**Hand-over after the visit: demonstration hand**

The customer sells a UV-curing rubber resin for vat printers. They need a two-finger robot hand with printed rubber pads for trade fairs and dealers' rooms, so that visitors see the rubber grip things. All gripping surfaces must be of their printed rubber, about 45 Shore A. They will fit new pads themselves, so no glue there.

- **Volume:** 20 hands a year.
- **Load:** hold 0.5 kg, either wrapped or between the fingertips. Objects are round, 45 to 60 mm across, or flat, 5 to 60 mm thick. Pinch with at least 6 N.
- **Motion:** fingers bend like a person's, and each can move alone. Wide open to a pinch in 1.2 s.
- **Abuse:** visitors push. Each fingertip must stand 15 N outward.
- **Size:** at most 230 mm tall with the fingers up, 120 mm wide over the body, and 100 mm deep with the socket but without the cable. At most 0.6 kg.
- **Mounting:** their arms carry an adapter plate with four M3 threads on a 64 mm circle, 30 degrees each side of front and back. It has a 31.5 mm spigot, 1.8 mm high, and a 6 mm dowel, 4.5 mm high, 25 mm behind the centre.
- **Supply:** 12 V DC, 32 W at most, and RS-485, through one M8 four-pole A-coded plug (IEC 61076-2-104). No cable may show from the front. The host's stop button cuts the supply, and the object may then drop.
- **Place:** dry halls at room temperature, running all day, with grips held for minutes.
- **Cost:** €900 a hand for material, bought parts and labour.

We are a small resin-printing shop with a bench lathe. There is no budget for moulds, and one technician assembles with hand tools.

**Design reasoning**

### What the fingers must carry

Fingers that bend like a person's have three links. I make them 50, 36 and 28 mm long. With the base pivots 93 mm above the mounting face, the hand stands 93 + 114 = 207 mm tall.

Each finger carries half the payload, 2.45 N, at 17 mm beyond the tip pivot:

- Tip joint: 2.45 × 17 = 42 N mm.
- Middle joint: 2.45 × 53 = 130 N mm, about 140 with the finger's own weight.
- A visitor's 15 N, 20 mm beyond the tip pivot, puts 15 × 56 = 840 N mm on a straight middle joint.

### Where the motors go

A 12 V bus servo of 28.5 × 46.5 × 34 mm weighs 57 g with its horn and stalls at 1.4 N m.

| Layout | Result at the brief's limits |
|---|---|
| One servo to each joint | Four more add 228 g to about 0.5 kg: over 0.6 kg, and dearer |
| One servo for both fingers | A finger can't move alone |
| One to a finger, upright, one above the other | 46.5 mm taller: 253.5 mm, over 230 |
| Back to back, horns to front and rear | 92 mm of drive: 96 mm deep with walls, and 107 with a socket standing 11 mm out of the back |
| **Back to back, horns to the sides** | The same 92 mm fits a body 101 mm wide |

One servo must then bend three joints. Rigid bars would tie the joints to fixed ratios, and the finger would not adapt to what it wraps. A tendon lets each link stop on the object while the others close on. It only pulls, so springs open the finger.

### From 0.3 N m to a pinch

The servo works at 0.3 N m, a fifth of stall, so that it can hold all day. It is limited to 0.6 N m. On a winding radius of 3.5 mm that pulls 86 N, and 171 N at the limit. The 0.8 mm braided polyethylene line breaks at 800 N, or 320 N in a knot.

The main tendon acts on 12 mm at the base and 5.5 mm at the middle joint. I assume that friction leaves 90%, 80% and 70% of the pull at the three joints. A pinched part touches the tip pad 97 mm above the base pivot with the finger straight. On thin parts the finger leans in, and touches 46 mm above the middle pivot.

- Parts thicker than about 20 mm: the base joint limits. (86 × 0.9 × 12 − 145) / 97 = 8 N.
- Thinner parts: the base is on its stop, and the middle joint limits. (86 × 0.8 × 5.5 − 63) / 46 = 6.9 N.

A 5 mm winding radius would pull 60 N and pinch thin parts with 4.4 N. One of 2 mm would need 1.5 s to close. At 3.5 mm the pinch takes about 290 degrees of spool, 0.9 s at 57 rpm.

The spool's outer end runs in a small ball bearing, because the servo's shaft would otherwise take the whole pull overhung.

### A tip that neither uncurls nor tucks under

A short tendon goes on from the middle pulley to the tip, with 86 × 0.7 × 5.5 / 8.8 = 38 N. The tip's spring rises from 64 to 128 N mm.

- Round pulley of 3.2 mm arm: at 80 degrees, 38 × 3.2 is less than the spring, so the payload uncurls the tip.
- Round pulley of 8.4 mm arm: a straight tip gets some 250 N mm net, while a pinch pushes back with about 85. The tip curls under.

So the line rolls over an eccentric cam, printed in the tip core, whose arm grows from 3.2 to 8.4 mm. The straight tip has 57 N mm net against the payload's 42, yet lies on its stop in a pinch.

The preloads set the order of closing. The joints start at about 7, 13 and 45 N of pull, base first.

### Pivots and stops for visitors' hands

At each pivot an M3 bolt clamps a brass sleeve between two discs keyed by hexagons. The discs' rims stay 0.1 mm clear of the fork, so the bolt can't pinch it. The next link turns on the sleeve in flanged acetal bushes, with 0.3 mm of side play. The base pulley's bore bears at most 2 × 171 / (5 × 10.6) = 6.5 MPa on average, but the line pulls 4 mm off its middle, so one end bears far more. That pressure has to be worked out against acetal's limit before ball bearings are ruled out.

Teeth in the forks stop the middle and tip joints. The 15 N push gives 840 / 8.5 / (2 × 3.2 × 4) = 3.9 MPa on the middle joint's teeth.

### Rubber that comes off again

Bonded pads could not be changed. Each finger pad is a 1.5 mm sleeve with a hollow cushion, open along its back. A screwed back plate squeezes its edges by 0.2 mm. Rubber bands cover the knuckles, and the palm pad has a lip under a retainer.

Two M3 screws hold the retainer from above. They and their key go in through 6 mm holes in the rubber, and their nuts are glued into the housing, so that they stay there when the screws are out. Screws from inside would mean opening the hand and taking the drive out, with the main tendons knotted in its spools, which is no job for the customer. The heads lie 5 mm under the rubber's surface, sunk in the retainer, so nothing is gripped on steel.

### Making twenty a year

There are nineteen printed designs. Even at €1,000 a mould, tools would add 19 × 1,000 / 20 = €950 to each hand of the first year, more than its whole cost. Printing also gives the blind channels and nut slots without extra work.

| Pieces | Material | Process and what it asks |
|---|---|---|
| Housings, cradle, cores, plates, discs, retainer | resin | vat printed; channels drain, bush seats and pin holes are finished with a tool |
| Pads and bands | resin, soft rubber grade | vat printed; drain holes in the hollow pads |
| Pulleys, tip arbors, rollers, bushes | acetal | turned; middle pulleys also drilled |
| Pivot sleeves | brass C360 | turned |
| Spools | aluminium 6061-T6 | turned, drilled, tumbled |
| Return springs | spring steel | coiled |
| Interface board | FR4 | etched and assembled |
| Servos, bearings, pins, screws, socket, line | bought | standard sizes |

### Wrist, wiring and heat

Four counterbores in the flange take the M3 screws from outside, so the hand comes off its arm unopened. Centring recess and dowel hole have 0.2 mm of play. The lower housing is printed flange up, so no support touches that face. The wrist also carries a hollow, rounded hood on its left.

The M8 socket stands at the back. Its leads reach a 44 × 32 mm board in the wrist, which is to carry a 3 A fuse, and a three-wire lead runs to each servo. These are 140 mm long, so they can be plugged in with the top held above the open housing. Two rows of slots in the back let air past the servos.

### Order of assembly and service

1. Knot both tendons in the middle pulley. Fill the cores with nuts, tendons, rollers, pulleys, springs, bushes and pins, then add pads, bands and plates. The tip plate waits until the short tendon is knotted under it.
2. Join tip to middle and middle to first link. Glue the two palm nuts into the upper housing and screw the palm pad with its retainer on from above, then bolt the fingers in.
3. Build servos and spools into the cradle, put it in the top and knot the main tendons in the spools.
4. Fit socket and board below, plug in the leads and close with four M3 screws.

The servos wind on to take up stretch. A new tendon means opening the finger.

### Check against the brief

- **20 a year, no moulds:** met.
- **0.5 kg:** with half on each finger, the joints have the torque: 770 N mm against 252 at the base, 260 against 140 at the middle and 57 against 42 at the tip. The tip needs 61% of the pull, where 70% is assumed; with less, it must get a softer spring. Fingertips need friction of 4.9 / (2 × 6.9) = 0.36. Grip on the listed shapes is to be tested; thin parts are the likeliest to creep.
- **Pinch of 6 N:** 6.9 N at worst by calculation; the friction losses are to be tested.
- **Closing in 1.2 s:** 0.9 s calculated, to be tested.
- **Each finger alone:** met up to a full curl, with a servo and three joints to each. They share one plane, so one must swing out before the other curls fully; the customer has to say whether that will do.
- **15 N outward:** not shown yet. The teeth's roots, and the base stop under 15 × 106 = 1,590 N mm, have to be worked out with the resin's strength; then the whole finger is to be tested.
- **Size:** met, at 207 tall, 103 wide and 90 mm deep.
- **0.6 kg:** the estimate is 440 g, and a sum of the pieces comes nearer 510 g. Both are inside; to be weighed.
- **Adapter plate and M8 plug:** met, with a recess 2 mm deep and a dowel hole of 5 mm; no cable shows in front.
- **RS-485:** open. The socket has its leads, but the board's transceiver, controller, regulator and fuse aren't in the model yet.
- **32 W:** met. Two stalled servos would take 2 × 1.3 A × 12 V = 31.2 W, and the board about 0.05 A × 12 V = 0.6 W. The torque limit, under half of stall, keeps the servos near 31.2 × 0.6 / 1.4 = 13 W.
- **Supply cut:** met. There is no brake, and the object may drop.
- **All-day use in dry halls:** to be tested. There are no seals. A held grip heats each servo with only 0.7 W. The small rollers bear the highest average pressure, about 13 MPa, and 26 at the torque limit; if acetal's wear data don't allow that, they need longer bores.
- **Rubber grip surfaces, changed without glue:** met, once the print order names the customer's 45 Shore A resin. Only the tip pad comes off with its plate alone. The first and middle pads sit round the next joint's discs, so that pivot is undone first. The palm pad comes off with its retainer by two screws from above, with the fingers open and the housing closed.
- **€900:** not costed. Two servos, plain pivots and printing serve it, but material, bought parts and labour must be priced before release.

design.py (build123d, millimetres) builds the pieces and their assembly, and ends with product, the parts list, where each made piece names the folder of its shop programs. Its other words: bodies: what moves as one, the first standing still; joins: how the copies of a body hold; joints: a tree, each at 0 in the pose drawn; stops: copies that meet at the end of a range; couples: gears, screws, belts and cables; springs: their two ends; cables: drawn only; order: each copy with the way it comes from, and how far; show: about six seconds of the product at work; bends: pressed aside as the other moves; yearly: how many are made in a year; spec: the ratings, loads, sizes and flows of such a product; drives: what moves each axis; tools: tool points with their payload; tolerances: datums, sizes and fits that matter, by piece. Part 1 of 2:

FILE: design.py
"""Two-finger robot hand with printed rubber pads: one servo and two tendons to each finger, springs to open it."""
import functools
import math
from types import SimpleNamespace as Sizes

from build123d import *


# Axes. A phalanx has its origin on its own pivot, z toward the fingertip, x toward the grip, y along the pivot.
BASE_X, BASE_Z = 37.5, 93
JOINTS = ("base", "middle", "tip")
POSE = {"left": (2.5, 33, 3), "right": (-1, 98, 32)}  # degrees inward from straight
RANGE = ((-70, 10), (0, 100), (0, 80))  # at +10 the first pad dents the palm pad by 0.6

# Housing
HALF_WIDTH, WIDEST_Z, SIDE_R, HALF_DEPTH = 50.5, 88, 350, 24
TOP_Z, SHOULDER_Z, SHOULDER_R, EDGE_R, TOP_EDGE_R = 100, 21, 11, 5, 2.5
EAR_R, EAR_BLEND_R = 14, 2
SEAM = ((24, 64.8), (43, 60.8))  # x and z of its two knees
SEAM_GAP = 0.2  # leaves the screws free to clamp the cradle
WALL, LIP, LIP_HEIGHT = 2, 0.9, 3
CEILING_Z, PALM_ROOM_X, PALM_WALL = 78, 21.5, 4
FLANGE_R, RIM_Z, RIM_EDGE_R, BLEND_R = 39, 10, 3, 7
NECK = ((15, 38.4, 34.6), (20, 38, 30.2), (25, 37.6, 26.7), (30, 37.3, 24.4), (35, 37, 23))  # z, half width, half depth
MOUNT_PCD, MOUNT_ANGLES, MOUNT_SEAT_Z = 64, (60, 120, 240, 300), 6  # four M3 screws
PILOT_D, PILOT_DEPTH, DOWEL_D, DOWEL_DEPTH, DOWEL_PCD = 31.5, 2, 6, 5, 50  # centring and dowel of ISO 9409-1-50, for an adapter plate
LOCATORS = ((0, PILOT_D, PILOT_DEPTH), (DOWEL_PCD / 2, DOWEL_D, DOWEL_DEPTH))
MOUNT_BORE_D, PILOT_PLAY, PILOT_LEAD_IN = 6.2, 0.2, 0.5
FLOOR_Z, NECK_WALL, MOUNT_BOSS_D = 2.5, 2.5, 10
AIR_SLOTS = Sizes(count=9, pitch=6, width=2.5, length=20, inlet_z=47, outlet_z=82)  # in the back, for the servos' heat
HOOD_X, HOOD_HALF, HOOD_Z, HOOD_SIZE, HOOD_R, HOOD_EDGE_R = -45, 10, 4, 24, 8, 3
SOCKET_Y, SOCKET_Z, SOCKET_WALL, SOCKET_BOSS_D = 40, 14, 2, 16  # M8 socket to IEC 61076-2-104; it stands free at the back of the wrist
POST_X, POST_Y, POST_TOP_Z, POST_SEAT_Z, POST_NUT_Z, POST_BORE_D = 40.5, 17, 57, 53, 65, 6  # housing screws
POST_INNER, POST_HOLLOW_Z = (36.4, 12.8), (70, 82)  # the posts' inner faces, clear of the cradle

# Palm pad
PALM = Sizes(r=20, half=20, crown=70, edge=3, height=10.5, vent_d=2, vent_z=5.2)
PALM_SEAT_Z, PALM_LIP, PALM_CORNER_R, PALM_SCREW_Y, RETAINER_T = 98.5, 3.5, 4, 9, 3.8
PALM_SCREW, PALM_BORE_D, PALM_BOSS, PALM_NUT_Z = 8, 6, Sizes(d=10, height=7), 95.5  # the screws go in from above, through the pad
RETAINER_BOSS = Sizes(d=10, top=5, seat=1.8)  # the screws' heads end below its top, so the pad can't be pressed onto them

# Phalanges. length: pivot to pivot; back, front, half, knuckle, edge: the rubber's outside; root: where the rubber starts
RUBBER, SQUEEZE, SLIP, CLEAR = 1.5, 0.3, 0.1, 0.4
FIRST = Sizes(length=50, back=12.5, front=7, half=16, knuckle=12, edge=4, root=16, pin=(-2, 31), pin_length=26, bridge=(37, 45), bridge_top=12.3,
              bulge=Sizes(at=(3, 20), r=16.5, half=10.5, crown=45, edge=3), vent=(11, 20.5),
              plate=Sizes(z=(17, 36), half=10.5, top=15, holes=(21, 31), grips=(17, 36)))
MIDDLE = Sizes(length=36, back=11.5, front=6, half=14, knuckle=10, edge=3.5, root=14, pin=(0, 19), pin_length=22, bridge=(25, 31), bridge_top=11.5,
               bulge=Sizes(at=(5, 17), r=9, half=9.5, crown=40, edge=3), vent=(8.5, 16.5),
               plate=Sizes(z=(2, 24), half=10, top=14.6, holes=(7.5, 20.5), grips=(15.5, 24)))
TIP = Sizes(back=10, front=1.5, half=12, edge=3.5, core_end=25, collar_r=12.7, collar_end=-0.5,
            bulge=Sizes(at=(-6.5, 10.5), r=17.5, half=12, crown=45, edge=4), vent=(3, 16),
            plate=Sizes(z=(3, 28), half=9, top=14, holes=(18,), grips=(11, 24), step=9.5))
NECK_BLEND_R, VENT_D, LEDGE_Z, TOE = 3, 1.5, 14.4, (13.7, 7.7)
DIMPLE, NAIL_BEVEL = Sizes(d=2.4, depth=0.8), Sizes(length=3.5, rise=2.4)
PLATE_HOLE_Y, PLATE_CORNER_R, PLATE_EDGE_R, PLATE_CROWN_R, PLATE_NUT_DEPTH = 6, 2.5, 0.8, 90, 5.5
SPINE_HALF, SPINE_DEPTH, TIP_SPINE_HALF, PEG_Y, PEG_Z, PEG_D, PEG_PLAY, SPACER_D = 8, 2.5, 6, 4.2, 7, 2.4, 0.4, 4.2

# Return springs, of music wire EN 10270-1 DH. r: the coil; slant: of the fixed leg; fixed, moving: the legs; preload: degrees with the finger open.
# They give 78 to 156, 56 to 118 and 64 to 128 N mm, at no more than 62% of the wire's strength. The base closes first and the tip last,
# and the base spring holds a hanging finger open against twice its weight
BASE_SPRING = Sizes(wire=1.2, r=9.5, turns=6, slant=75, fixed=15, moving=13, preload=80)
MIDDLE_SPRING = Sizes(wire=1, r=7, turns=6, slant=35, fixed=16, moving=11, preload=90)
TIP_SPRING = Sizes(wire=1, r=6.5, turns=5, slant=35, fixed=14.5, moving=11, preload=80)
COIL_GAP, COIL_PLAY, LEG_PLAY, LEG_WALL, LEG_FUNNEL, PARKED = 0.01, 0.15, 0.4, 2, (1.2, 7), 5

# Tendons. The main one ends on the small step of the middle pulley; a short one runs from its large step to a cam in the tip core.
# So the levers are 12 : 5.5 : 2 with the tip straight, and the tip's grows to 3.4 at 32 degrees and to 5.2 at 80. The base has torque to spare
# for pressing the first pad on what it wraps, a pinching tip stays straight on its stop, and a bent one carries the load
TENDON_D, MAIN_Y, SHORT_Y, GROOVE_WIDTH, SLIT_WIDTH, CHANNEL_X = 0.8, 4, 2.2, 1, 1.6, -4.8
KEEPER_GAP, SIDE_PLAY = 0.3, 0.2  # walls stand this close to each wheel, so a slack tendon can't leave its groove
LARGE_STEP = Sizes(arm=8.8, wheel=9.3)
# Both knots in the middle pulley lie in radial pockets on the spring's side of the main groove, 0.6 or more short of it
MAIN_KNOT, SHORT_KNOT, KNOT_FLOOR_R = Sizes(angle=270, y=-1.5, lean=6), Sizes(angle=320, y=1.5, r=4.8), 4
KNOT_D, LINE_HOLE_D = 2.8, 1
# The tip's cam, on which the tendon rolls without sliding. leaves: degrees from the grip side toward the fingertip;
# mouth, floor: from there to the smooth hole, and to the knot behind it
CAM = Sizes(at=(1.5, 5.4), arm=4, y=3.4, face=1.8, leaves=65, mouth=5.5, floor=8.5)
PIN_D, KNOCK_OUT_D, ROLLER = 3, 1.5, Sizes(arm=3.5, wheel=4.3, width=3, bore=3.1)

# Pivots. r, half: the tongue; seat: the hollow of the fork; arm: the tendon's lever, in the plane line_y; wheel: its pulley's rim;
# arbor: the hub that carries the spring; room: the pocket round it; shell: where that pocket opens toward the grip;
# pocket: for the nut or the bolt's head; pilot: how deep the sleeve stands in each disc
DISC_PROUD = 1.2  # of the rubber, which gives the discs the length for their seats
BASE_PIVOT = Sizes(r=13, half=10.5, seat=13.4, outer=HALF_DEPTH, disc=17.5, bolt=40, pocket=5.4, pilot=6,
                   arm=12, line_y=MAIN_Y, wheel=13, arbor=8.25, room=10.8, shell=-6, spring=BASE_SPRING, range=RANGE[0])
MIDDLE_PIVOT = Sizes(r=12, half=10.5, seat=12.4, outer=FIRST.half + DISC_PROUD, disc=14, bolt=32, pocket=2.4, pilot=3, band=10.5, band_end=12.5,
                     arm=5.5, line_y=MAIN_Y, wheel=7.7, arbor=5.75, room=8, shell=-2.6, spring=MIDDLE_SPRING, range=RANGE[1])
TIP_PIVOT = Sizes(r=10, half=8.5, seat=11.9, outer=MIDDLE.half + DISC_PROUD, disc=12, bolt=28, pocket=2.4, pilot=3, band=10, band_end=TIP.plate.step - SLIP,
                  line_y=SHORT_Y, arbor=5.5, room=7.4, shell=-2.6, spring=TIP_SPRING, range=RANGE[2])
PIVOTS = (BASE_PIVOT, MIDDLE_PIVOT, TIP_PIVOT)
RING_DEPTH, RING_RECESS, BAND_T = 7, Sizes(d=8, depth=3.2, edge=0.5), 1.5
FORK_GAP, SPIGOT_AF, BORE_D, RUN, SLEEVE_BORE, DISC_BORE, LEAD_IN, FORK_LEAD_IN = 0.5, 9, 5, 0.05, 3.1, 3.2, 0.3, 0.6
SPIGOT_PLAY = 0.3  # across the flats of two printed hexagons
SLEEVE_EDGE = 0.15  # small, so that a sleeve has a broad end to bear on
BUSH = Sizes(seat=7, length=5, flange_d=10, flange_t=1, recess=0.65)  # leaves 0.3 of side play in the fork
CHEEK, CHEEK_HUB_R, BAND_TAIL_X, HOOK_X, NOTCH_X = 3.5, 6.3, 0.6, -2, -3.6
TOOTH = (6, 48)  # the flanks of a fork's stop teeth, in degrees from its floor toward the grip
PULLEY_FLANGE, PULLEY_BOSS_R = 0.7, 5
PULLEY_RECESS = Sizes(d=7.2, depth=1.2)  # the bushes reach into these and hold pulley and spring until the sleeve is in

# Drive: two bus servos back to back in a cradle
SERVO = Sizes(width=28.5, height=46.5, depth=34, top=11.25, horn_d=20.5, horn_t=2, horn_sunk=3, boss_d=8, boss_t=1.5, horn_pcd=16,
              holes=[(down, back) for down in (4, 28) for back in (11, 23)], thread_depth=4.5, case_screws=(22, 40),
              socket=(-8, -22), socket_sunk=7, socket_depth=4, stall=1.4)
SERVO_X, SERVO_Z = 35, 59.5
SPOOL = Sizes(r=3.5, flange_d=22, flange_t=2.8, drum=2.9, rim_d=11, rim_t=0.7, shoulder_d=7, shoulder_t=0.3, bore=3, bore_depth=5.2, screw=6)
SPOOL_TURNS = {"left": 1.75, "right": 2}
BEARING = Sizes(bore=6, d=10, width=2.5, race=0.7)  # MR106; it takes two thirds of the tendon's pull off the servo
JOURNAL_D = BEARING.bore + 0.005  # the middle of a k6 seat, on which the bearing is pressed
HORN_RECESS = Sizes(d=SERVO.boss_d + SLIP, depth=SERVO.boss_t + SLIP)
DRUM_END = SPOOL.flange_t + SPOOL.drum
JOURNAL_START = DRUM_END + SPOOL.rim_t + SPOOL.shoulder_t
SPOOL_LENGTH, SPOOL_HOLE_Z = JOURNAL_START + BEARING.width, DRUM_END - LINE_HOLE_D / 2 - SLIP
GUIDE = Sizes(x=37, z=75.3, pin=24)  # the roller that turns the tendon from the spool to the base pulley
DECK_T, CRADLE_WALL, CRADLE_FOOT_Z, CRADLE_EAR_T = 2.5, 2.5, 28, 3.5
CRADLE_WINDOWS = (((-30, -4), (-20, 0), (35.5, 51)), ((-27, -4), (-20, 20), (60, 68)))  # they let each servo's heat out
GUSSET_LENGTH, GUSSET_HEIGHT, DECK_WINDOW, SHROUD = 7, 12, (24, 20, 4), Sizes(start=30, below=6.5, wall=2.2)

# Interface board and its connectors
BOARD = Sizes(x=44, y=32, t=1.6, corner=4, z=8, holes=[(x, y) for x in (-18, 18) for y in (-12, 12)], hole_d=2.4, boss_d=5.5, pilot_d=1.8, pilot_depth=6)
XH = Sizes(length=12.4, width=5.75, height=7, pins=4)  # JST XH, 2.5 pitch
EH = Sizes(length=10, width=3.8, height=6, pins=3)  # JST EH, 2.5 pitch
HEADERS = {"J1": (XH, -14, 0), "J2": (EH, 12, 0), "J3": (EH, 18, 0)}
SOCKET = Sizes(d=8, front=13, rear=7, collar_t=3, af=10, nut_t=2.5, cup_d=5.6, cup_depth=5)
CONTACT_PITCH, LEAD_D = 2.5, 1.2
# The servo leads are 140 long, so that the servos can stay 60 above the open housing while they are plugged in. Their loops: place, heading and drop
LEAD_LOOPS = {"left": [((-22, 12), (-1, 0), 0), ((-30, 0), (0, -1), 2), ((-21, -17), (1, -1), 4), ((0, -23), (1, 0), 4), ((12, -13), (0, 1), 1)],
              "right": [((21, -12), (1, 0), 0), ((30, 0), (0, 1), 2), ((22, 17), (-1, 1), 4), ((6, 22), (-1, 0), 4), ((0, 14), (0, -1), 2), ((6, 9), (1, 0), 0),
                        ((13, 13), (1, 0), 0)]}
HEADER_WALL, HEADER_FLOOR, PLUG_PROUD, PLUG_GRIP = 0.6, 1.5, 2, 0.06

# Fasteners by thread: head, head height, key, nut across flats, nut height, clearance hole
METRIC = {2: Sizes(head=3.8, high=2, key=1.5, af=4, nut=1.6, hole=2.2), 2.5: Sizes(head=4.5, high=2.5, key=2, hole=2.9),
          3: Sizes(head=5.5, high=3, key=2.5, af=5.5, nut=2.4, hole=3.4)}
SUNK_HEAD_D, POCKET_PLAY, DRILL_POINT = 4.5, 0.2, 0.3

FAR = 150
SUB, COMMON = Mode.SUBTRACT, Mode.INTERSECT
ON_BASE, HANGING = (Align.CENTER, Align.CENTER, Align.MIN), (Align.CENTER, Align.CENTER, Align.MAX)


# ---- Features that many pieces use

def turned(point, angle):
    """A point (x, z) turned toward the grip."""
    c, s = math.cos(math.radians(angle)), math.sin(math.radians(angle))
    return point[0] * c + point[1] * s, point[1] * c - point[0] * s


def both(size):
    return -size, size


def block(x, y, z, mode=Mode.ADD):
    with Locations(tuple(sum(span) / 2 for span in (x, y, z))):
        Box(*(abs(b - a) for a, b in (x, y, z)), mode=mode)


def barrel(at, r, y, mode=Mode.ADD):
    """A cylinder along y about (x, z)."""
    with Locations((at[0], sum(y) / 2, at[1])):
        Cylinder(r, abs(y[1] - y[0]), rotation=(90, 0, 0), mode=mode)


def about(middle, width):
    return middle - width / 2, middle + width / 2


def outline(points):
    with BuildSketch() as sketch:
        Polygon(*points, align=None)
    return sketch.sketch


def prism(sketch, y, mode=Mode.ADD):
    """A side view (x, z) extruded along y."""
    extrude(Plane.XZ.offset(-min(y)) * sketch, amount=abs(y[1] - y[0]), dir=(0, 1, 0), mode=mode)


def sector(start, end):
    """A wedge about a pivot, between two angles from -z toward the grip."""
    return outline([(0, 0), *[turned((0, -FAR), -angle) for angle in (start, (start + end) / 2, end)]])


def hexagon(across_flats, rotation=0):
    with BuildSketch() as sketch:
        RegularPolygon(across_flats / 2, 6, major_radius=False, rotation=rotation)
    return sketch.sketch


def lead_in(r, depth):
    """A chamfer on the mouth of a hole of radius r, at each current location, whose z points out of the hole."""
    Cone(r, r + depth, depth, align=HANGING, mode=SUB)


def nut_slot(thread, place, run):
    """A slot in which a nut, standing on place, slides in along place's x."""
    size = METRIC[thread]
    width = size.af + POCKET_PLAY / 2
    corner = width / math.sqrt(3)
    slot = outline([(-corner, 0), (-corner / 2, -width / 2), (run, -width / 2), (run, width / 2), (-corner / 2, width / 2)])
    extrude(place * slot, amount=size.nut + POCKET_PLAY, mode=SUB)


def cushion_section(size, inset):
    """Half the section of a crowned pad: r across, y along its axis."""
    r, half, crown = size.r - inset, size.half - inset, size.crown - inset
    rim = r - crown + math.sqrt(crown ** 2 - half ** 2)
    with BuildSketch() as sketch:
        with BuildLine():
            Polyline((rim, -half), (0, -half), (0, half), (rim, half))
            ThreePointArc((rim, half), (r, 0), (rim, -half))
        make_face()
        fillet(sketch.vertices().group_by(Axis.X)[-1], size.edge - inset)
    return sketch.sketch


def cushion(size, inset=0):
    with BuildPart() as part:
        revolve(Rot(0, 180, 0) * cushion_section(size, inset), Axis.Y)
    return Pos(size.at[0], 0, size.at[1]) * part.part


# ---- Housing

def side_x(z, inset=0):
    return HALF_WIDTH - SIDE_R + math.sqrt((SIDE_R - inset) ** 2 - (z - WIDEST_Z) ** 2)


@functools.cache
def trunk(inset=0):
    """The tapered body from the shoulders to the base pivots."""
    low = SHOULDER_Z + inset
    heights = (low, (low + BASE_Z) / 2, BASE_Z)
    with BuildPart() as part:
        with BuildSketch(Plane.XZ) as front:
            with BuildLine():
                for way in (-1, 1):
                    ThreePointArc(*[(way * side_x(z, inset), z) for z in heights])
                for z in (low, BASE_Z):
                    Line((-side_x(z, inset), z), (side_x(z, inset), z))
            make_face()
            fillet(front.vertices().group_by(Axis.Y)[0], SHOULDER_R - inset)
        extrude(amount=HALF_DEPTH - inset, both=True)
        rims = [e for side in (0, -1) for e in part.edges().group_by(Axis.Y)[side] if e.center().Z < BASE_Z - 1]
        fillet(rims, EDGE_R - inset)
    return part.part


def under_seam(lift):
    knees = [(x, z + lift) for x, z in (*SEAM, (FAR, SEAM[1][1]))]
    with BuildPart() as part:
        prism(outline([(FAR, -1), *knees[::-1], *[(-x, z) for x, z in knees], (-FAR, -1)]), both(FAR))
    return part.part


POSTS = [(a * POST_X, b * POST_Y) for a in (-1, 1) for b in (-1, 1)]


def corner_posts(z, inset, web=0):
    """With a web, the hollow of each post: the web is the wall that shuts the guide pin in."""
    with BuildPart() as part:
        for x, y in POSTS:
            block(*[(math.copysign(inner, v), math.copysign(FAR, v)) for inner, v in ((POST_INNER[0] - web, x), (POST_INNER[1] + web, y))], z)
        add(trunk(inset), mode=COMMON)
    return part.part


def foot(inset=0):
    """The round wrist flange, and the neck that flows from it into the body."""
    with BuildPart() as part:
        for z, half_width, half_depth in ((RIM_Z, FLANGE_R, FLANGE_R), *NECK):
            with BuildSketch(Plane.XY.offset(z)):
                Ellipse(half_width - inset, half_depth - inset)
        loft()
        Cylinder(FLANGE_R - inset, RIM_Z, align=ON_BASE)
        if not inset:
            fillet(part.edges().filter_by(lambda edge: edge.is_closed).filter_by_position(Axis.Z, RIM_Z - 1, RIM_Z + 1), RIM_EDGE_R)
            chamfer(part.edges().group_by(Axis.Z)[0], 0.4)
    return part.part


def hood(inset=0):
    """The rounded bump on the left of the wrist."""
    with BuildPart() as part:
        with BuildSketch(Plane.XZ):
            with Locations((HOOD_X + HOOD_SIZE / 2, HOOD_Z + HOOD_SIZE / 2)):
                RectangleRounded(HOOD_SIZE - 2 * inset, HOOD_SIZE - 2 * inset, HOOD_R - inset)
        extrude(amount=HOOD_HALF - inset, both=True)
        fillet(part.edges().filter_by(Axis.Y, reverse=True), HOOD_EDGE_R - inset)
    return part.part


def air_slots(z):
    with BuildSketch() as row:
        with Locations((0, z)), GridLocations(AIR_SLOTS.pitch, 0, AIR_SLOTS.count, 1):
            SlotOverall(AIR_SLOTS.length, AIR_SLOTS.width, rotation=90)
    prism(row.sketch, (HALF_DEPTH - WALL - 1, HALF_DEPTH + 1), SUB)


def make_lower_housing():
    with BuildPart() as room:
        add(foot(NECK_WALL))
        block(both(FAR), both(FAR), (FLOOR_Z, SHOULDER_Z + 10), COMMON)
        with Locations(MOUNTS):
            Cylinder(MOUNT_BOSS_D / 2, 2 * (SHOULDER_Z - 1), mode=SUB)
            Box(MOUNT_BOSS_D, MOUNT_BOSS_D, 2 * (SHOULDER_Z - 1), align=(Align.MIN, Align.CENTER, Align.CENTER), mode=SUB)
        for y, d, depth in LOCATORS:
            with Locations((0, y, 0)):
                Cylinder(d / 2 + WALL, depth + WALL, align=ON_BASE, mode=SUB)
    with BuildPart() as boss:
        barrel((0, SOCKET_Z), SOCKET_BOSS_D / 2, (HALF_DEPTH, SOCKET_Y))
        fillet(boss.edges().group_by(Axis.Y)[-1], 0.8)
    with BuildPart() as lip:  # it stands upright on the leaning walls, so that the top goes straight on
        foot_z, inset = SEAM[1][1] - SEAM_GAP, WALL - LIP
        with BuildSketch(Plane.XY.offset(foot_z)):
            RectangleRounded(2 * side_x(foot_z, inset), 2 * (HALF_DEPTH - inset), EDGE_R - inset)
        extrude(amount=TOP_Z - foot_z)
        add(under_seam(LIP_HEIGHT), mode=COMMON)
    with BuildPart() as part:
        add(trunk())
        add(foot())
        fillet(part.edges(Select.NEW), BLEND_R)
        add(hood())
        add(boss.part)
        add(under_seam(-SEAM_GAP / 2), mode=COMMON)
        add(lip.part)
        add(trunk(WALL), mode=SUB)
        add(room.part, mode=SUB)
        add(hood(WALL), mode=SUB)
        add(corner_posts((0, POST_TOP_Z), WALL / 2))
        with Locations([(x, y, POST_SEAT_Z) for x, y in POSTS]):
            Cylinder(POST_BORE_D / 2, POST_SEAT_Z, align=HANGING, mode=SUB)
            Cylinder(METRIC[3].hole / 2, FAR, mode=SUB)
        with Locations(MOUNTS):
            Cylinder(MOUNT_BORE_D / 2, 30, align=ON_BASE, mode=SUB)
            Cylinder(METRIC[3].hole / 2, RIM_Z, align=HANGING, mode=SUB)
        for y, d, depth in LOCATORS:
            with Locations(Pos(0, y, 0) * Rot(180, 0, 0)):
                Cylinder((d + PILOT_PLAY) / 2, depth, align=HANGING, mode=SUB)
                lead_in((d + PILOT_PLAY) / 2, PILOT_LEAD_IN)
        with Locations([(x, y, BOARD.z) for x, y in BOARD.holes]):
            Cylinder(BOARD.boss_d / 2, BOARD.z - FLOOR_Z, align=HANGING)
            Cylinder(BOARD.pilot_d / 2, BOARD.pilot_depth, align=HANGING, mode=SUB)
        with Locations(SOCKET_PLACE):
            Cylinder(SOCKET.d / 2 + SLIP, SOCKET_WALL, align=ON_BASE, mode=SUB)
        extrude(SOCKET_PLACE * hexagon(SOCKET.af + POCKET_PLAY), amount=-15, mode=SUB)  # keeps the socket from turning
        air_slots(AIR_SLOTS.inlet_z)
    return part.part


def pocket_half(pivot):
    return pivot.half - CHEEK


def coil_y(pivot):
    """Where a spring's coil starts, with its fixed leg: against the cheek that is away from the tendon."""
    return pivot.spring.wire / 2 + COIL_PLAY - pocket_half(pivot)


def leg_seat(pivot):
    """The slot in a fork for a spring's fixed leg: a floor to press on and a wall on each side. Above the leg, the inner wall opens into a funnel."""
    spring, (flare, height) = pivot.spring, LEG_FUNNEL
    half = spring.wire / 2 + LEG_PLAY
    section = outline([(0, -half), (height, -half), (height, half + flare), (LEG_WALL, half), (0, half)])
    with BuildPart() as part:
        extrude(Pos(-spring.r - spring.wire / 2, coil_y(pivot)) * section, amount=spring.fixed + 2 * LEG_PLAY, dir=(0, 0, -1))
    return Rot(0, -spring.slant, 0) * part.part


def fork_lead_in(pivot, r):
    """Chamfers on the inner rims of a fork's cheeks, whose radius is r."""
    half = pivot.half + FORK_GAP
    side = [(r - FORK_LEAD_IN, half), (r + FORK_LEAD_IN, half + 2 * FORK_LEAD_IN)]
    with BuildPart() as part:
        revolve(outline([*[(x, -y) for x, y in side], *side[::-1]]), Axis.Y)
        block(both(FAR), both(FAR), (-FAR, r / 2), SUB)
    return part.part


def spigot_holes(z, half):
    """The hexagon that keys both discs of a pivot; its mouths lie half from the middle.
    The two flats on which the tendon pulls the pivot lie close to the spigot, so the tongue runs clear in its fork; the play is at the others."""
    x, rise = turned((0, (SPIGOT_PLAY - SLIP) / math.sqrt(3)), 60)
    prism(Pos(x, z + rise) * hexagon(SPIGOT_AF + SPIGOT_PLAY, 30), both(FAR), SUB)
    with Locations([Pos(x, 0, z + rise) * Rot(90 * way, 0, 0) * Pos(0, 0, half) for way in (-1, 1)]):
        lead_in(SPIGOT_AF / 2, FORK_LEAD_IN - SLIP)


def finger_well():
    """The room for a base tongue. Its two slanted walls stop the finger at the ends of its travel."""
    pivot, half = BASE_PIVOT, BASE_PIVOT.half + FORK_GAP
    back = [turned(p, RANGE[0][0]) for p in ((-pivot.r, 0), (-FIRST.back, FIRST.root))]
    front = [turned(p, RANGE[0][1]) for p in ((pivot.r, 0), TOE)]
    with BuildPart() as cheeks:
        barrel((0, 0), pivot.seat, both(HALF_DEPTH))
        for way in (-1, 1):
            barrel((0, 0), pivot.disc / 2 + 0.15, (way * (HALF_DEPTH - RING_DEPTH), way * FAR), SUB)
        spigot_holes(0, HALF_DEPTH - RING_DEPTH)
    with BuildPart() as part:
        barrel((0, 0), pivot.disc / 2 + 0.15, both(HALF_DEPTH + 1))
        add(cheeks.part, mode=SUB)
        barrel((0, 0), pivot.seat, both(half))
        prism(outline([back[0], front[0], front[1], (front[1][0], 20), (-25, 20), back[1]]), both(half))
        add(Rot(0, RANGE[0][1], 0) * cushion(FIRST.bulge, -KEEPER_GAP))
        add(fork_lead_in(pivot, EAR_R))
        add(leg_seat(pivot))
        block(about(BASE_X - GUIDE.x, 2 * (ROLLER.wheel + CLEAR)), about(MAIN_Y, ROLLER.width + 2 * CLEAR), (CEILING_Z - BASE_Z - 1, 0))
    return part.part


def palm_plan(inset):
    with BuildSketch() as sketch:
        add(cushion_section(PALM, inset))
        mirror(about=Plane.YZ)
    return sketch.sketch


def make_upper_housing():
    with BuildPart() as top:
        with BuildSketch(Plane.XZ) as front:
            with Locations([(x, BASE_Z) for x in both(BASE_X)]):
                Circle(EAR_R)
            with Locations((0, TOP_Z)):
                Rectangle(2 * BASE_X, TOP_Z - WIDEST_Z, align=(Align.CENTER, Align.MAX))
            fillet([v for v in front.vertices() if abs(v.X) < BASE_X], EAR_BLEND_R)
        extrude(amount=HALF_DEPTH, both=True)
        fillet(top.edges().filter_by(Axis.Y, reverse=True), TOP_EDGE_R)
    with BuildPart() as room:
        add(trunk(WALL))
        block(both(BASE_X), both(HALF_DEPTH - WALL), (WIDEST_Z, TOP_Z - PALM_WALL))
        for way in (-1, 1):
            block((way * PALM_ROOM_X, way * FAR), both(BASE_PIVOT.half + FORK_GAP + WALL), (CEILING_Z, FAR), SUB)
            barrel((way * BASE_X, BASE_Z), BASE_PIVOT.disc / 2 + WALL, both(FAR), SUB)
            block((way * BASE_X, way * FAR), both(FAR), (CEILING_Z, FAR), SUB)
    with BuildPart() as rebate:
        add(trunk(WALL - LIP - 0.15))
        add(trunk(WALL + 0.2), mode=SUB)
        add(under_seam(LIP_HEIGHT + 0.3), mode=COMMON)
    with BuildPart() as part:
        add(trunk())
        add(top.part)
        add(under_seam(SEAM_GAP / 2), mode=SUB)
        add(room.part, mode=SUB)
        add(corner_posts((POST_TOP_Z + CRADLE_EAR_T, CEILING_Z + 6), WALL - 0.5))
        add(corner_posts(POST_HOLLOW_Z, WALL, web=WALL), mode=SUB)
        add(rebate.part, mode=SUB)
        air_slots(AIR_SLOTS.outlet_z)
        with Locations([(x, y, POST_TOP_Z) for x, y in POSTS]):
            Cylinder(METRIC[3].hole / 2, 14, align=ON_BASE, mode=SUB)
        for place in POST_NUTS:
            nut_slot(3, place, 6)
        well = finger_well()
        for side in POSE:
            add(SHOULDERS[side] * well, mode=SUB)
        extrude(Pos(0, 0, PALM_SEAT_Z) * palm_plan(-SLIP), amount=TOP_Z - PALM_SEAT_Z, dir=(0, 0, 1), mode=SUB)
        with Locations([(0, y, PALM_SEAT_Z) for y in both(PALM_SCREW_Y)]):
            Cylinder(PALM_BOSS.d / 2, PALM_BOSS.height, align=HANGING)
            Cylinder(METRIC[3].hole / 2, PALM_BOSS.height, align=HANGING, mode=SUB)
        for place in PALM_NUTS:
            nut_slot(3, place, 6)
    return part.part


def palm_dome(inset):
    with BuildPart() as part:
        revolve(Rot(0, 90, 0) * cushion_section(PALM, inset), Axis.Y)
        scale(by=(1, 1, (PALM.height - inset) / (PALM.r - inset)))
    return part.part


def make_palm_pad():
    with BuildPart() as room:
        add(palm_dome(RUBBER))
        block(both(FAR), both(FAR), (-FAR, RUBBER), SUB)
    with BuildPart() as part:
        add(palm_dome(0))
        block(both(FAR), both(FAR), (-FAR, 0), SUB)
        add(room.part, mode=SUB)
        with BuildSketch():
            RectangleRounded(2 * (PALM.r - RUBBER - PALM_LIP), 2 * (PALM.half - RUBBER - PALM_LIP), PALM_CORNER_R)
        extrude(amount=RUBBER, mode=SUB)
        barrel((0, PALM.vent_z), PALM.vent_d / 2, both(FAR), SUB)
        with Locations([(0, y, PALM.height) for y in both(PALM_SCREW_Y)]):  # for the retainer's screws and their key
            Cylinder(PALM_BORE_D / 2, PALM.height - RUBBER, align=HANGING, mode=SUB)
    return part.part


def make_palm_retainer():
    reach = [2 * (size - RUBBER - PALM_LIP - SLIP) for size in (PALM.r, PALM.half)]
    with BuildPart() as part:
        with BuildSketch():
            RectangleRounded(*reach, PALM_CORNER_R)
        extrude(amount=RUBBER - SQUEEZE)
        chamfer(part.edges().group_by(Axis.Z)[0], 0.4)
        with BuildSketch(Plane.XY.offset(RUBBER - SQUEEZE)):
            RectangleRounded(reach[0] + 4, reach[1] + 5, 5)
        extrude(amount=RETAINER_T - RUBBER + SQUEEZE)
        fillet(part.edges().group_by(Axis.Z)[-1], 1.2)
        with Locations([(0, y, RETAINER_BOSS.top) for y in both(PALM_SCREW_Y)]):
            Cylinder(RETAINER_BOSS.d / 2, RETAINER_BOSS.top - RETAINER_BOSS.seat, align=HANGING)
            Cylinder(PALM_BORE_D / 2, RETAINER_BOSS.top - RETAINER_BOSS.seat, align=HANGING, mode=SUB)
            Hole(METRIC[3].hole / 2)
    return part.part


# ---- Phalanges

def back_x(link, z):
    """The rubber's back leans in toward the knuckle."""
    return -link.back + (link.back - link.knuckle) * (z - link.root) / (link.length - link.root)


def shank(link, inset=0):
    """The phalanx from its root to the end of its knuckle: the rubber's outside, or with an inset its inside and the core."""
    r, front, low = link.knuckle - inset, link.front - inset, link.root - 6
    lean = math.degrees(math.atan2(link.back - link.knuckle, link.length - link.root))
    touch = turned((-r, 0), lean)
    nape, throat = (touch[0], link.length + touch[1]), (front, link.length - math.sqrt(r ** 2 - front ** 2))
    heel = (nape[0] - (nape[1] - low) * math.tan(math.radians(lean)), low)
    with BuildPart() as part:
        with BuildSketch(Plane.XZ) as side:
            with BuildLine():
                Polyline(nape, heel, (front, low), throat)
                ThreePointArc(throat, (0, link.length + r), nape)
            make_face()
            fillet(side.vertices().sort_by_distance((*throat, 0))[0], NECK_BLEND_R + inset)
        extrude(amount=link.half - inset, both=True)
        fillet([e for y in (0, -1) for e in part.edges().group_by(Axis.Y)[y] if e.center().Z > low + 1], link.edge - inset)
        block(both(FAR), both(FAR), (-FAR, link.root), SUB)
    return part.part


def spine(link, grow=0):
    """Where the core comes up through the rubber, under the back plate."""
    with BuildPart() as part:
        block((-FAR, SPINE_DEPTH - link.knuckle), both(SPINE_HALF + grow), (0, link.bridge[0]))
    return part.part


def bridge(link, grow=0):
    """The white bar across the back, behind the fork."""
    with BuildPart() as part:
        block((-link.bridge_top - grow, SPINE_DEPTH - link.knuckle), both(link.half - link.edge + 1 + grow), (link.bridge[0] - grow, link.bridge[1] + grow))
        if not grow:
            fillet(part.edges().filter_by(Axis.Z).group_by(Axis.X)[0], 1)
    return part.part


def fork_room(link, pivot, teeth):
    """The room for the next tongue, less the two teeth that stop it; each grows from a cheek and from the floor."""
    half = pivot.half + FORK_GAP
    with BuildSketch() as room:
        Circle(pivot.seat)
        with Locations((0, link.bridge[1] - link.length)):
            Rectangle(2 * pivot.seat, 2 * pivot.seat, align=(Align.CENTER, Align.MIN))
    with BuildSketch() as tooth:
        add(sector(*TOOTH))
        Circle(CHEEK_HUB_R + 0.2, mode=SUB)
    with BuildPart() as part:
        prism(room.sketch, both(half))
        if teeth:
            for way in (-1, 1):
                prism(tooth.sketch, (way * (pocket_half(pivot) + 0.3), way * half), SUB)
    return Pos(0, 0, link.length) * part.part


def pivot_bore(pivot):
    """The seats of a tongue's two flanged bushes, which are reamed in line."""
    barrel((0, 0), BUSH.seat / 2, both(FAR), SUB)
    with Locations(bush_places(pivot)):
        Cylinder(BUSH.flange_d / 2 + SLIP, BUSH.flange_t + 1, align=ON_BASE, mode=SUB)
        lead_in(BUSH.seat / 2, LEAD_IN)


def bush_places(pivot):
    return [Rot(-90 * way, 0, 0) * Pos(0, 0, pivot.half - BUSH.recess) for way in (-1, 1)]


def pin_hole(at, half):
    """A pin slides in from the side; the housing's posts then shut it in."""
    with Locations([Pos(at[0], 0, at[1]) * Rot(-90 * way, 0, 0) * Pos(0, 0, half) for way in (-1, 1)]):
        Cylinder((PIN_D + SLIP) / 2, 2 * half, align=HANGING, mode=SUB)
        lead_in(PIN_D / 2, LEAD_IN)


def pin_seat(link, half):
    """A roller's pin goes in as far as a floor, and its tail is glued, far from the roller. The small hole drains the print and takes a punch."""
    barrel(link.pin, (PIN_D + SLIP) / 2, (-half, link.pin_length / 2), SUB)
    barrel(link.pin, KNOCK_OUT_D / 2, (0, half), SUB)
    with Locations(Pos(link.pin[0], -half, link.pin[1]) * Rot(90, 0, 0)):
        lead_in(PIN_D / 2, LEAD_IN)


def open_pocket(at, r, y):
    """A round pocket that is open toward the grip, from where its wheel goes in."""
    barrel(at, r, y, SUB)
    block((at[0], FAR), y, about(at[1], 2 * r), SUB)


def wheel_y(first, last):
    """Across a pulley's wheel, from the flange before its first groove to the one after its last."""
    return first - GROOVE_WIDTH / 2 - PULLEY_FLANGE, last + GROOVE_WIDTH / 2 + PULLEY_FLANGE


def wheel_pocket(wheel, y):
    low, high = wheel_y(y, y)
    open_pocket((0, 0), wheel + KEEPER_GAP, (low - SIDE_PLAY, high + SIDE_PLAY + SLIP))


def pulley_pocket(pivot):
    """The pocket for pulley and spring, and a slit for each of the spring's legs. Out of its fork, the fixed leg rests on the end of its slit."""
    spring, half = pivot.spring, pocket_half(pivot)
    floor, width = -spring.r - spring.wire / 2, spring.wire + 2 * LEG_PLAY
    open_pocket((0, 0), pivot.room, (-half, CAM.face if pivot is TIP_PIVOT else half))
    block((pivot.shell, FAR), both(half), (-FAR, 0), SUB)
    parked = [turned(p, PARKED - spring.slant - pivot.range[0]) for p in ((floor, 0), (floor, -20), (0, -20), (0, 0))]
    prism(outline(parked), (-half, coil_y(pivot) + width / 2), SUB)
    moving_y = coil_y(pivot) + coil_length(pivot, sum(pivot.range) / 2)
    slits = [(floor, CAM.face)] if pivot is TIP_PIVOT else [(floor, pulley_steps(pivot)[0][1] + SLIP), (CHANNEL_X, grooves(pivot)[0][0])]
    for x, y in slits:  # above a pulley, the leg's slit runs into the tendon's
        block((x, FAR), (moving_y - width / 2, y), (0, spring.moving + LEG_PLAY), SUB)


def band_section(pivot, grow=0):
    with BuildSketch() as sketch:
        Circle(pivot.band + BAND_T + grow)
        Circle(pivot.band, mode=SUB)
        Polygon((-20, -20), (BAND_TAIL_X + grow, -20), (BAND_TAIL_X + grow, 0), (-20, 0), align=None, mode=COMMON)
        with Locations((-pivot.band, 0)):
            Rectangle(BAND_T + grow, pivot.band_end + grow, align=(Align.MAX, Align.MIN))
    return sketch.sketch


def band_hooks(pivot, grow, mode):
    for way in (-1, 1):
        block((HOOK_X - BAND_T - grow, HOOK_X + grow), (way * (pocket_half(pivot) - grow), way * (band_half(pivot) + grow)),
              (-pivot.band - 0.5, 1.6 - pivot.band + grow), mode)


def band_half(pivot):
    return pivot.half - 1


def knuckle_features(pivot):
    """On a middle or tip tongue: the shoulders that meet the fork's teeth, the band's bed and the tendon's way in."""
    with BuildSketch() as swing:
        add(sector(TOOTH[0], TOOTH[1] + pivot.range[1]))
        Circle(CHEEK_HUB_R, mode=SUB)
    prism(swing.sketch, both(pivot.half), SUB)
    if pivot.band < pivot.r:
        prism(band_section(pivot, SLIP), both(band_half(pivot) + SLIP), SUB)
    band_hooks(pivot, SLIP, SUB)
    block((NOTCH_X, FAR), about(pivot.line_y, SLIT_WIDTH), (-FAR, 0), SUB)


def plate_screws(link):
    """Where each back plate screw's head lies, just under the plate's crown, with z out of the back."""
    ys = (0,) if link is TIP else both(PLATE_HOLE_Y)
    sunk = (abs(ys[0]) + SUNK_HEAD_D / 2) ** 2 / (2 * PLATE_CROWN_R) + 0.05
    return [Location(Plane((sunk - link.plate.top, y, z), x_dir=(0, y, 0) if y else (0, 0, 1), z_dir=(-1, 0, 0))) for z in link.plate.holes for y in ys]


def plate_nuts(link):
    return [screw * Pos(0, 0, -PLATE_NUT_DEPTH) * Rot(180, 0, 0) for screw in plate_screws(link)]


def plate_fixings(link):
    with Locations(plate_screws(link)):
        Cylinder(METRIC[2].hole / 2, 8.5, align=HANGING, mode=SUB)
    for place in plate_nuts(link):
        nut_slot(2, place, 10)


def core_shank(link, pivot):
    """A core from its root on: the shank, its spine and the fork for the next phalanx."""
    half = link.half - RUBBER - SLIP
    with BuildPart() as back:
        add(shank(link))
        add(spine(link), mode=COMMON)
    with BuildPart() as part:
        add(shank(link, RUBBER + SLIP))
        add(back.part)
        add(bridge(link))
        add(fork_room(link, pivot, teeth=True), mode=SUB)
        with Locations((0, 0, link.length)):
            add(fork_lead_in(pivot, link.knuckle - RUBBER - SLIP), mode=SUB)
            add(leg_seat(pivot), mode=SUB)
        spigot_holes(link.length, half)
        pin_seat(link, half)
    return part.part


def tendon_way(link, pivot):
    """The slit that leads a tendon along a core to the next pivot, and the pocket of the roller behind which it runs."""
    block((CHANNEL_X, FAR), about(pivot.line_y, SLIT_WIDTH), (0, link.length), SUB)
    open_pocket(link.pin, ROLLER.wheel + KEEPER_GAP, about(pivot.line_y, ROLLER.width + 2 * SIDE_PLAY))


def collar_plan(link, back):
    with BuildSketch() as sketch:
        with Locations((-back, 0)):
            RectangleRounded(back + link.front, 2 * link.half, link.edge, align=(Align.MIN, Align.CENTER))
    return sketch.sketch


def make_first_core():
    link, pivot = FIRST, BASE_PIVOT
    with BuildSketch() as tongue:
        with BuildLine():
            Polyline((pivot.r, 0), TOE, (link.front, link.root), (-link.back, link.root), (-pivot.r, 0))
            ThreePointArc((-pivot.r, 0), (0, -pivot.r), (pivot.r, 0))
        make_face()
    with BuildPart() as part:
        prism(tongue.sketch, both(pivot.half))
        extrude(Pos(0, 0, LEDGE_Z) * collar_plan(link, link.back), amount=link.root - LEDGE_Z)
        add(core_shank(link, MIDDLE_PIVOT))
        pulley_pocket(pivot)
        wheel_pocket(pivot.wheel, MAIN_Y)
        tendon_way(link, MIDDLE_PIVOT)
        block((CHANNEL_X, FAR), both(link.half - 4.5), (link.root + 1, link.pin[1] - 3.5), SUB)  # more room for the cushion
        pivot_bore(pivot)
        plate_fixings(link)
    return part.part


def make_middle_core():
    link, pivot = MIDDLE, MIDDLE_PIVOT
    with BuildPart() as part:
        extrude(collar_plan(link, pivot.r), amount=link.root)
        for way in (-1, 1):
            barrel((0, 0), pivot.seat, (way * pivot.half, way * FAR), SUB)
            block((0.5, FAR), (way * pivot.half, way * FAR), (0, pivot.seat), SUB)
        barrel((0, 0), pivot.r, both(pivot.half))
        add(core_shank(link, TIP_PIVOT))
        knuckle_features(pivot)
        pulley_pocket(pivot)
        wheel_pocket(LARGE_STEP.wheel, SHORT_Y)
        tendon_way(link, TIP_PIVOT)
        pivot_bore(pivot)
        plate_fixings(link)
    return part.part


def fingertip(inset=0):
    """The rounded end of the finger, flat on its back."""
    with BuildPart() as part:
        with BuildSketch(Plane.XY.offset(-20)):
            with Locations((inset - TIP.back, 0)):
                RectangleRounded(40, 2 * (TIP.half - inset) + 0.2, TIP.edge - inset, align=(Align.MIN, Align.CENTER))
        extrude(amount=60)
        add(cushion(TIP.bulge, inset), mode=COMMON)
    return part.part


def tip_spine(grow=0):
    block((-TIP.back - grow, -TIP.back + 3), both(TIP_SPINE_HALF + grow), (0, TIP.core_end - 1 + grow), SUB if grow else Mode.ADD)


def anchor(along):
    """A place on the short tendon, that far past the cam, with z pointing on toward the knot."""
    return Pos(CAM.at[0], CAM.y, CAM.at[1]) * Rot(0, -CAM.leaves, 0) * Pos(CAM.arm, 0, along)


def tip_cam():
    """A slit whose floor is the cam. Past it the short tendon goes through a smooth hole, and is knotted in a pocket under the back plate."""
    end = [(anchor(along) * Pos(x, 0, 0)).position for along, x in ((CAM.mouth, TENDON_D), (CAM.mouth, -TENDON_D), (0, -TENDON_D))]
    with BuildSketch() as slit:
        add(outline([(0, 0), (FAR, 0), (FAR, end[0].Z), *[(p.X, p.Z) for p in end], CAM.at]))
        with Locations(CAM.at):
            Circle(CAM.arm - TENDON_D / 2, mode=SUB)
    prism(slit.sketch, about(CAM.y, SLIT_WIDTH), SUB)
    with Locations(anchor(CAM.floor)):
        Cylinder(LINE_HOLE_D / 2 + SLIP, CAM.floor - CAM.mouth + SLIP, align=HANGING, mode=SUB)
        Cylinder(KNOT_D / 2, TIP.back, align=ON_BASE, mode=SUB)


def make_tip_core():
    link, pivot = TIP, TIP_PIVOT
    with BuildPart() as collar:
        extrude(collar_plan(Sizes(front=20, half=link.half, edge=link.edge), link.back), amount=link.collar_r)
        barrel((0, 0), link.collar_r, both(FAR), COMMON)
        block((link.collar_end, FAR), both(FAR), both(FAR), SUB)
    with BuildPart() as part:
        add(fingertip(RUBBER + SLIP))
        block((-FAR, link.front), both(FAR), (6, link.core_end), COMMON)
        add(collar.part)
        for way in (-1, 1):
            barrel((0, 0), MIDDLE.knuckle + CLEAR, (way * pivot.half, way * FAR), SUB)
        barrel((0, 0), pivot.r, both(pivot.half))
        tip_spine()
        knuckle_features(pivot)
        pulley_pocket(pivot)
        pivot_bore(pivot)
        plate_fixings(link)
        tip_cam()
        with Locations(PEGS):
            Cylinder((PEG_D + PEG_PLAY) / 2, BAND_T + 1.8, align=HANGING, mode=SUB)
    return part.part


def first_seat(grow):
    """What the first pad stands on: the ledge and its slanted toe."""
    with BuildPart() as part:
        prism(outline([(-30, -10), (TOE[0] + 8 + grow, -10), (TOE[0] + 8 + grow, TOE[1] + grow), (TOE[0] + grow, TOE[1] + grow),
                       (FIRST.front + grow / 2, FIRST.root + grow), (-30, FIRST.root + grow)]), both(FAR))
    return part.part


def middle_seat(grow):
    """What the middle pad stands on: the collar, and the knuckle below it."""
    with BuildPart() as part:
        barrel((0, 0), MIDDLE_PIVOT.seat + grow, both(FAR))
        block((-30, MIDDLE.front + grow), both(FAR), (0, MIDDLE.root + grow))
    return part.part


def sleeve_pad(link, pivot, seat):
    """A rubber sleeve, open along its back, with a hollow cushion on the gripping side."""
    with BuildPart() as bulge:
        add(cushion(link.bulge))
        block((-FAR, 0), both(FAR), both(FAR), SUB)
        add(seat(0), mode=SUB)
    with BuildPart() as hollow:
        add(cushion(link.bulge, RUBBER))
        block((-FAR, 1), both(FAR), both(FAR), SUB)
        add(seat(RUBBER), mode=SUB)
    with BuildPart() as part:
        add(shank(link))
        add(bulge.part)
        add(shank(link, RUBBER), mode=SUB)
        add(hollow.part, mode=SUB)
        add(spine(link, SLIP), mode=SUB)
        add(bridge(link, SLIP), mode=SUB)
        add(fork_room(link, pivot, teeth=False), mode=SUB)
        barrel((0, link.length), pivot.disc / 2 + SLIP, both(FAR), SUB)
        barrel(link.vent, VENT_D / 2, both(FAR), SUB)
        for way in (-1, 1):
            barrel(link.pin, DIMPLE.d / 2, (way * (link.half - DIMPLE.depth), way * FAR), SUB)
    return part.part


def make_first_pad():
    return sleeve_pad(FIRST, MIDDLE_PIVOT, first_seat)


def make_middle_pad():
    return sleeve_pad(MIDDLE, TIP_PIVOT, middle_seat)


def make_tip_pad():
    knuckle = MIDDLE.knuckle + CLEAR
    with BuildPart() as floor:
        barrel((0, 0), knuckle + RUBBER, both(FAR))
        block((-FAR, TIP.front + SLIP), both(FAR), both(FAR), SUB)
    with BuildPart() as hollow:
        add(fingertip(RUBBER))
        add(floor.part, mode=SUB)
    with BuildPart() as collar:
        barrel((0, 0), TIP.collar_r + SLIP, both(FAR))
        block((TIP.collar_end + SLIP, FAR), both(FAR), both(FAR), SUB)
    with BuildPart() as part:
        add(fingertip())
        add(hollow.part, mode=SUB)
        add(collar.part, mode=SUB)
        barrel((0, 0), knuckle, both(FAR), SUB)
        tip_spine(SLIP)
        barrel(TIP.vent, VENT_D / 2, both(FAR), SUB)
    return part.part


def knuckle_band(pivot, holes, hole_d):
    """A rubber cover over the back of a tongue, notched for the tendon and the spring's leg."""
    with BuildPart() as part:
        prism(band_section(pivot), both(band_half(pivot)))
        for y in (pivot.line_y, coil_y(pivot)):
            block((NOTCH_X, FAR), about(y, SLIT_WIDTH + CLEAR), both(FAR), SUB)
        band_hooks(pivot, 0, Mode.ADD)
        with Locations(holes):
            Cylinder(hole_d / 2 + SLIP, 2 * BAND_T, align=HANGING, mode=SUB)
    return part.part


def make_middle_band():
    return knuckle_band(MIDDLE_PIVOT, SPACERS, SPACER_D)


def make_tip_band():
    return knuckle_band(TIP_PIVOT, PEGS, PEG_D)


def back_plate(link, underside):
    """It is screwed hard onto the core's spine; a land on each side squeezes the pad's edge. underside: its side view (x, z)."""
    plate, spine_half = link.plate, TIP_SPINE_HALF if link is TIP else SPINE_HALF
    section = outline([(0, underside[0][1]), (0, underside[-1][1]), *underside[::-1]])
    with BuildPart() as below:
        prism(section, both(FAR))
        for way in (-1, 1):
            block(both(FAR), (way * (spine_half + 2 * SLIP), way * FAR), plate.grips, SUB)
        prism(Pos(SQUEEZE, 0) * section, both(FAR))
    with BuildPart() as part:
        with BuildSketch(Plane.YZ.offset(-plate.top - 1)):
            with Locations((0, sum(plate.z) / 2)):
                RectangleRounded(2 * plate.half, plate.z[1] - plate.z[0], PLATE_CORNER_R)
        extrude(amount=7)
        with Locations((PLATE_CROWN_R - plate.top, 0, 0)):
            Cylinder(PLATE_CROWN_R, FAR, mode=COMMON)
        fillet(part.faces().sort_by(Axis.X)[0].edges(), PLATE_EDGE_R)
        add(below.part, mode=SUB)
        with Locations(plate_screws(link)):
            CounterSinkHole(METRIC[2].hole / 2, SUNK_HEAD_D / 2, 6, 90)
            Cylinder(SUNK_HEAD_D / 2, 2, align=ON_BASE, mode=SUB)
    return part.part


def make_first_plate():
    return back_plate(FIRST, [(back_x(FIRST, z), z) for z in FIRST.plate.z])

def make_middle_plate():
    step, (start, end) = MIDDLE.root + 0.5, MIDDLE.plate.z
    with BuildPart() as part:
        add(back_plate(MIDDLE, [(-MIDDLE_PIVOT.r, start), (-MIDDLE_PIVOT.r, step), *[(back_x(MIDDLE, z), z) for z in (step + 1, end)]]))
        with Locations(SPACERS):  # they reach through the band, so that the screws clamp on the core
            Cylinder(SPACER_D / 2, BAND_T, align=HANGING)
            Cylinder(METRIC[2].hole / 2, BAND_T, align=HANGING, mode=SUB)
    return part.part


def make_tip_plate():
    (start, end), step, tail = TIP.plate.z, TIP.plate.step, -TIP.back - BAND_T
    with BuildPart() as part:
        add(back_plate(TIP, [(tail, start), (tail, step), (-TIP.back, step), (-TIP.back, end - NAIL_BEVEL.length), (-TIP.back - NAIL_BEVEL.rise, end)]))
        with Locations(PEGS):
            Cylinder(PEG_D / 2, BAND_T + 1.5, align=HANGING)
    return part.part


# ---- Pivots

def pivot_disc(pivot, seat_depth, recess=None):
    """A disc with its outer face at z = 0. Its hexagon spigot keys it in the fork, and seats the sleeve; its pocket takes the nut or the bolt's head.
    It bears on the sleeve's end while its rim is still clear of the cheek, so the bolt can't pinch the fork."""
    length, head_t = pivot.outer - pivot.half - FORK_GAP, seat_depth - SLIP
    with BuildPart() as part:
        Cylinder(pivot.disc / 2, head_t, align=HANGING)
        chamfer(part.edges().group_by(Axis.Z)[-1], LEAD_IN)
        extrude(Pos(0, 0, -head_t) * hexagon(SPIGOT_AF), amount=head_t - length)
        chamfer(part.edges().group_by(Axis.Z)[0], LEAD_IN)
        extrude(hexagon(METRIC[3].af + POCKET_PLAY), amount=-pivot.pocket, mode=SUB)
        if recess:
            Cylinder(recess.d / 2, recess.depth, align=HANGING, mode=SUB)
            lead_in(recess.d / 2, recess.edge)
        Hole(DISC_BORE / 2)
        with Locations(Pos(0, 0, -length) * Rot(180, 0, 0)):
            Cylinder(BORE_D / 2, pivot.pilot, align=HANGING, mode=SUB)
            lead_in(BORE_D / 2, LEAD_IN)
    return part.part


def make_base_ring():
    return pivot_disc(BASE_PIVOT, RING_DEPTH, RING_RECESS)


def make_middle_disc():
    return pivot_disc(MIDDLE_PIVOT, DISC_PROUD + RUBBER + SLIP)


def make_tip_disc():
    return pivot_disc(TIP_PIVOT, DISC_PROUD + RUBBER + SLIP)


def sleeve_length(pivot):
    return 2 * (pivot.half + FORK_GAP + pivot.pilot)


def pivot_sleeve(pivot):
    with BuildPart() as part:
        Cylinder((BORE_D - RUN) / 2, sleeve_length(pivot), align=ON_BASE)
        chamfer(part.edges().filter_by(GeomType.CIRCLE), SLEEVE_EDGE)
        Hole(SLEEVE_BORE / 2)
    return part.part


def make_long_sleeve():
    return pivot_sleeve(BASE_PIVOT)


def make_middle_sleeve():
    return pivot_sleeve(MIDDLE_PIVOT)


def make_short_sleeve():
    return pivot_sleeve(TIP_PIVOT)


def make_pivot_bush():
    """Runs on the sleeve; its flange is the thrust washer between tongue and fork."""
    with BuildPart() as part:
        Cylinder(BUSH.flange_d / 2, BUSH.flange_t, align=ON_BASE)
        Cylinder((BUSH.seat - SLIP) / 2, BUSH.length - BUSH.flange_t, align=HANGING)
        Hole(BORE_D / 2)
        chamfer(part.edges().group_by(Axis.Z)[0] + part.edges().group_by(Axis.Z)[-1], LEAD_IN)
    return part.part


def pulley_half(pivot):
    return pocket_half(pivot) - SIDE_PLAY


def grooves(pivot):
    """The middle and the root radius of each groove of a pulley."""
    if pivot is TIP_PIVOT:
        return []
    steps = [(SHORT_Y, LARGE_STEP.arm)] * (pivot is MIDDLE_PIVOT) + [(pivot.line_y, pivot.arm)]
    return [(y, arm - TENDON_D / 2) for y, arm in steps]


def pulley_steps(pivot):
    """The radius of each step of a pulley and where it ends: the spring's arbor, the wheel and what lies beyond it."""
    end = pulley_half(pivot)
    if pivot is BASE_PIVOT:
        low, high = wheel_y(MAIN_Y, MAIN_Y)
        return [(pivot.arbor, low), (pivot.wheel, high), (PULLEY_BOSS_R, end)]
    if pivot is MIDDLE_PIVOT:
        return [(pivot.arbor, wheel_y(SHORT_Y, SHORT_Y)[0]), (LARGE_STEP.wheel, MAIN_Y - GROOVE_WIDTH / 2), (pivot.wheel, end)]
    return [(pivot.arbor, CAM.face - SIDE_PLAY)]


def cut_groove(middle, root):
    with BuildPart() as ring:
        with Locations((0, 0, middle)):
            Cylinder(FAR, GROOVE_WIDTH)
            Cylinder(root, GROOVE_WIDTH, mode=SUB)
    add(ring.part, mode=SUB)


def pulley(pivot):
    """It turns free on the sleeve; z runs along the pivot, from the middle of the tongue. At the tip it is only the spring's arbor."""
    with BuildPart() as part:
        start = -pulley_half(pivot)
        for r, stop in pulley_steps(pivot):
            with Locations((0, 0, start)):
                Cylinder(r, stop - start, align=ON_BASE)
            start = stop
        chamfer(part.edges().group_by(Axis.Z)[0] + part.edges().group_by(Axis.Z)[-1], LEAD_IN)
        for middle, root in grooves(pivot):
            cut_groove(middle, root)
        Hole(BORE_D / 2)
        with Locations(Pos(0, 0, pulley_steps(pivot)[-1][1]), Rot(180, 0, 0) * Pos(0, 0, pulley_half(pivot))):
            Cylinder(PULLEY_RECESS.d / 2, PULLEY_RECESS.depth, align=HANGING, mode=SUB)
            lead_in(BORE_D / 2, PULLEY_RECESS.depth + LEAD_IN)  # one cone chamfers both the recess and the bore
    return part.part


def drill_holes(holes):
    """Each hole: its mouth with z pointing out, its diameter, and its depth above the drill's point."""
    for mouth, d, depth in holes:
        with Locations(mouth):
            Cylinder(d / 2, depth, align=HANGING, mode=SUB)
        with Locations(mouth * Pos(0, 0, -depth)):
            Cone(0, d / 2, DRILL_POINT * d, align=HANGING, mode=SUB)


def main_hole(y):
    """A place in the middle pulley on the hole that leads from the main groove's root to its knot, with z pointing out."""
    r = MIDDLE_PIVOT.arm - TENDON_D / 2 + (y - MAIN_Y) * math.tan(math.radians(MAIN_KNOT.lean))
    return Rot(0, 0, -MAIN_KNOT.angle) * Pos(r, 0, y) * Rot(0, MAIN_KNOT.lean, 0)


def short_hole(r):
    """The same at radius r on the chord that leads from the large step's groove to the short tendon's knot."""
    return Rot(0, 0, -SHORT_KNOT.angle) * Pos(SHORT_KNOT.r, -math.sqrt(r ** 2 - SHORT_KNOT.r ** 2), SHORT_Y) * Rot(90, 0, 0)


def knot_holes():
    """In the middle pulley: a pocket for each tendon's knot, and the smooth hole behind which it bears."""
    pockets = [(Rot(0, 0, -knot.angle) * Pos(r, 0, knot.y) * Rot(0, 90, 0), KNOT_D, r - KNOT_FLOOR_R)
               for knot, r in ((MAIN_KNOT, MIDDLE_PIVOT.arbor), (SHORT_KNOT, LARGE_STEP.wheel))]
    holes = [(main_hole(pulley_half(MIDDLE_PIVOT) + SLIP), main_hole(MAIN_KNOT.y), LINE_HOLE_D),
             (short_hole(LARGE_STEP.arm), short_hole(SHORT_KNOT.r), LINE_HOLE_D - SLIP)]
    return pockets + [(mouth, d, (mouth.position - end.position).length) for mouth, end, d in holes]


def make_base_pulley():
    return pulley(BASE_PIVOT)


def make_middle_pulley():
    with BuildPart() as part:
        add(pulley(MIDDLE_PIVOT))
        drill_holes(knot_holes())
    return part.part


def make_tip_arbor():
    return pulley(TIP_PIVOT)


def make_guide_roller():
    with BuildPart() as part:
        Cylinder(ROLLER.wheel, ROLLER.width)
        Hole(ROLLER.bore / 2)
        chamfer(part.edges().filter_by(GeomType.CIRCLE), LEAD_IN)
        cut_groove(0, ROLLER.arm - TENDON_D / 2)
    return part.part


def spring_wrap(pivot, angle):
    """Degrees of coil in a return spring when its joint stands at that angle."""
    return 360 * pivot.spring.turns + pivot.spring.slant + angle


def coil_pitch(pivot):
    """The springs are close wound."""
    return pivot.spring.wire + COIL_GAP


def coil_length(pivot, angle):
    return coil_pitch(pivot) * spring_wrap(pivot, angle) / 360


def spring_legs(side, k):
    """The tips of a spring's fixed and moving leg."""
    pivot, spring, angle = PIVOTS[k], PIVOTS[k].spring, POSE[side][k]
    return Vector(spring.r, -spring.fixed, 0), Vector(spring.r, spring.moving, coil_length(pivot, angle)).rotate(Axis.Z, spring_wrap(pivot, angle))


def return_spring(side, k):
    """It is drawn as far wound up as its joint is bent."""
    pivot = PIVOTS[k]
    with BuildPart() as part:
        with BuildLine():
            coil = Helix(coil_pitch(pivot), coil_length(pivot, POSE[side][k]), pivot.spring.r)
        with BuildSketch(Plane(coil @ 0, z_dir=coil % 0)):
            Circle(pivot.spring.wire / 2)
        sweep(is_frenet=True)
        for end, tip in zip(part.faces().filter_by(GeomType.PLANE).sort_by(Axis.Z), spring_legs(side, k)):
            leg = tip - end.center()
            extrude(end, amount=leg.length, dir=leg.normalized())
    return part.part


def make_left_base_spring():
    return return_spring("left", 0)


def make_left_middle_spring():
    return return_spring("left", 1)


def make_left_tip_spring():
    return return_spring("left", 2)


def make_right_base_spring():
    return return_spring("right", 0)


def make_right_middle_spring():
    return return_spring("right", 1)


def make_right_tip_spring():
    return return_spring("right", 2)


# ---- Drive

def servo_screws():
    """In a servo's frame: z out of the horn, y up, the side with the screws toward +x."""
    return [Pos(SERVO.width / 2, -down, -back) * Rot(0, 90, 0) for down, back in SERVO.holes]


def horn_holes(z):
    return [Rot(0, 0, 45 + 90 * k) * Pos(SERVO.horn_pcd / 2, 0, z) for k in range(4)]


def arch(r, x):
    """The section at x of a slot about the servos' axis. It is open downward, so that spool and bearing slide up into it."""
    with BuildSketch(Plane.YZ.offset(x)) as sketch:
        with Locations((0, SERVO_Z)):
            Circle(r)
            Rectangle(2 * r, SERVO_Z, align=(Align.CENTER, Align.MAX))
    return sketch.sketch
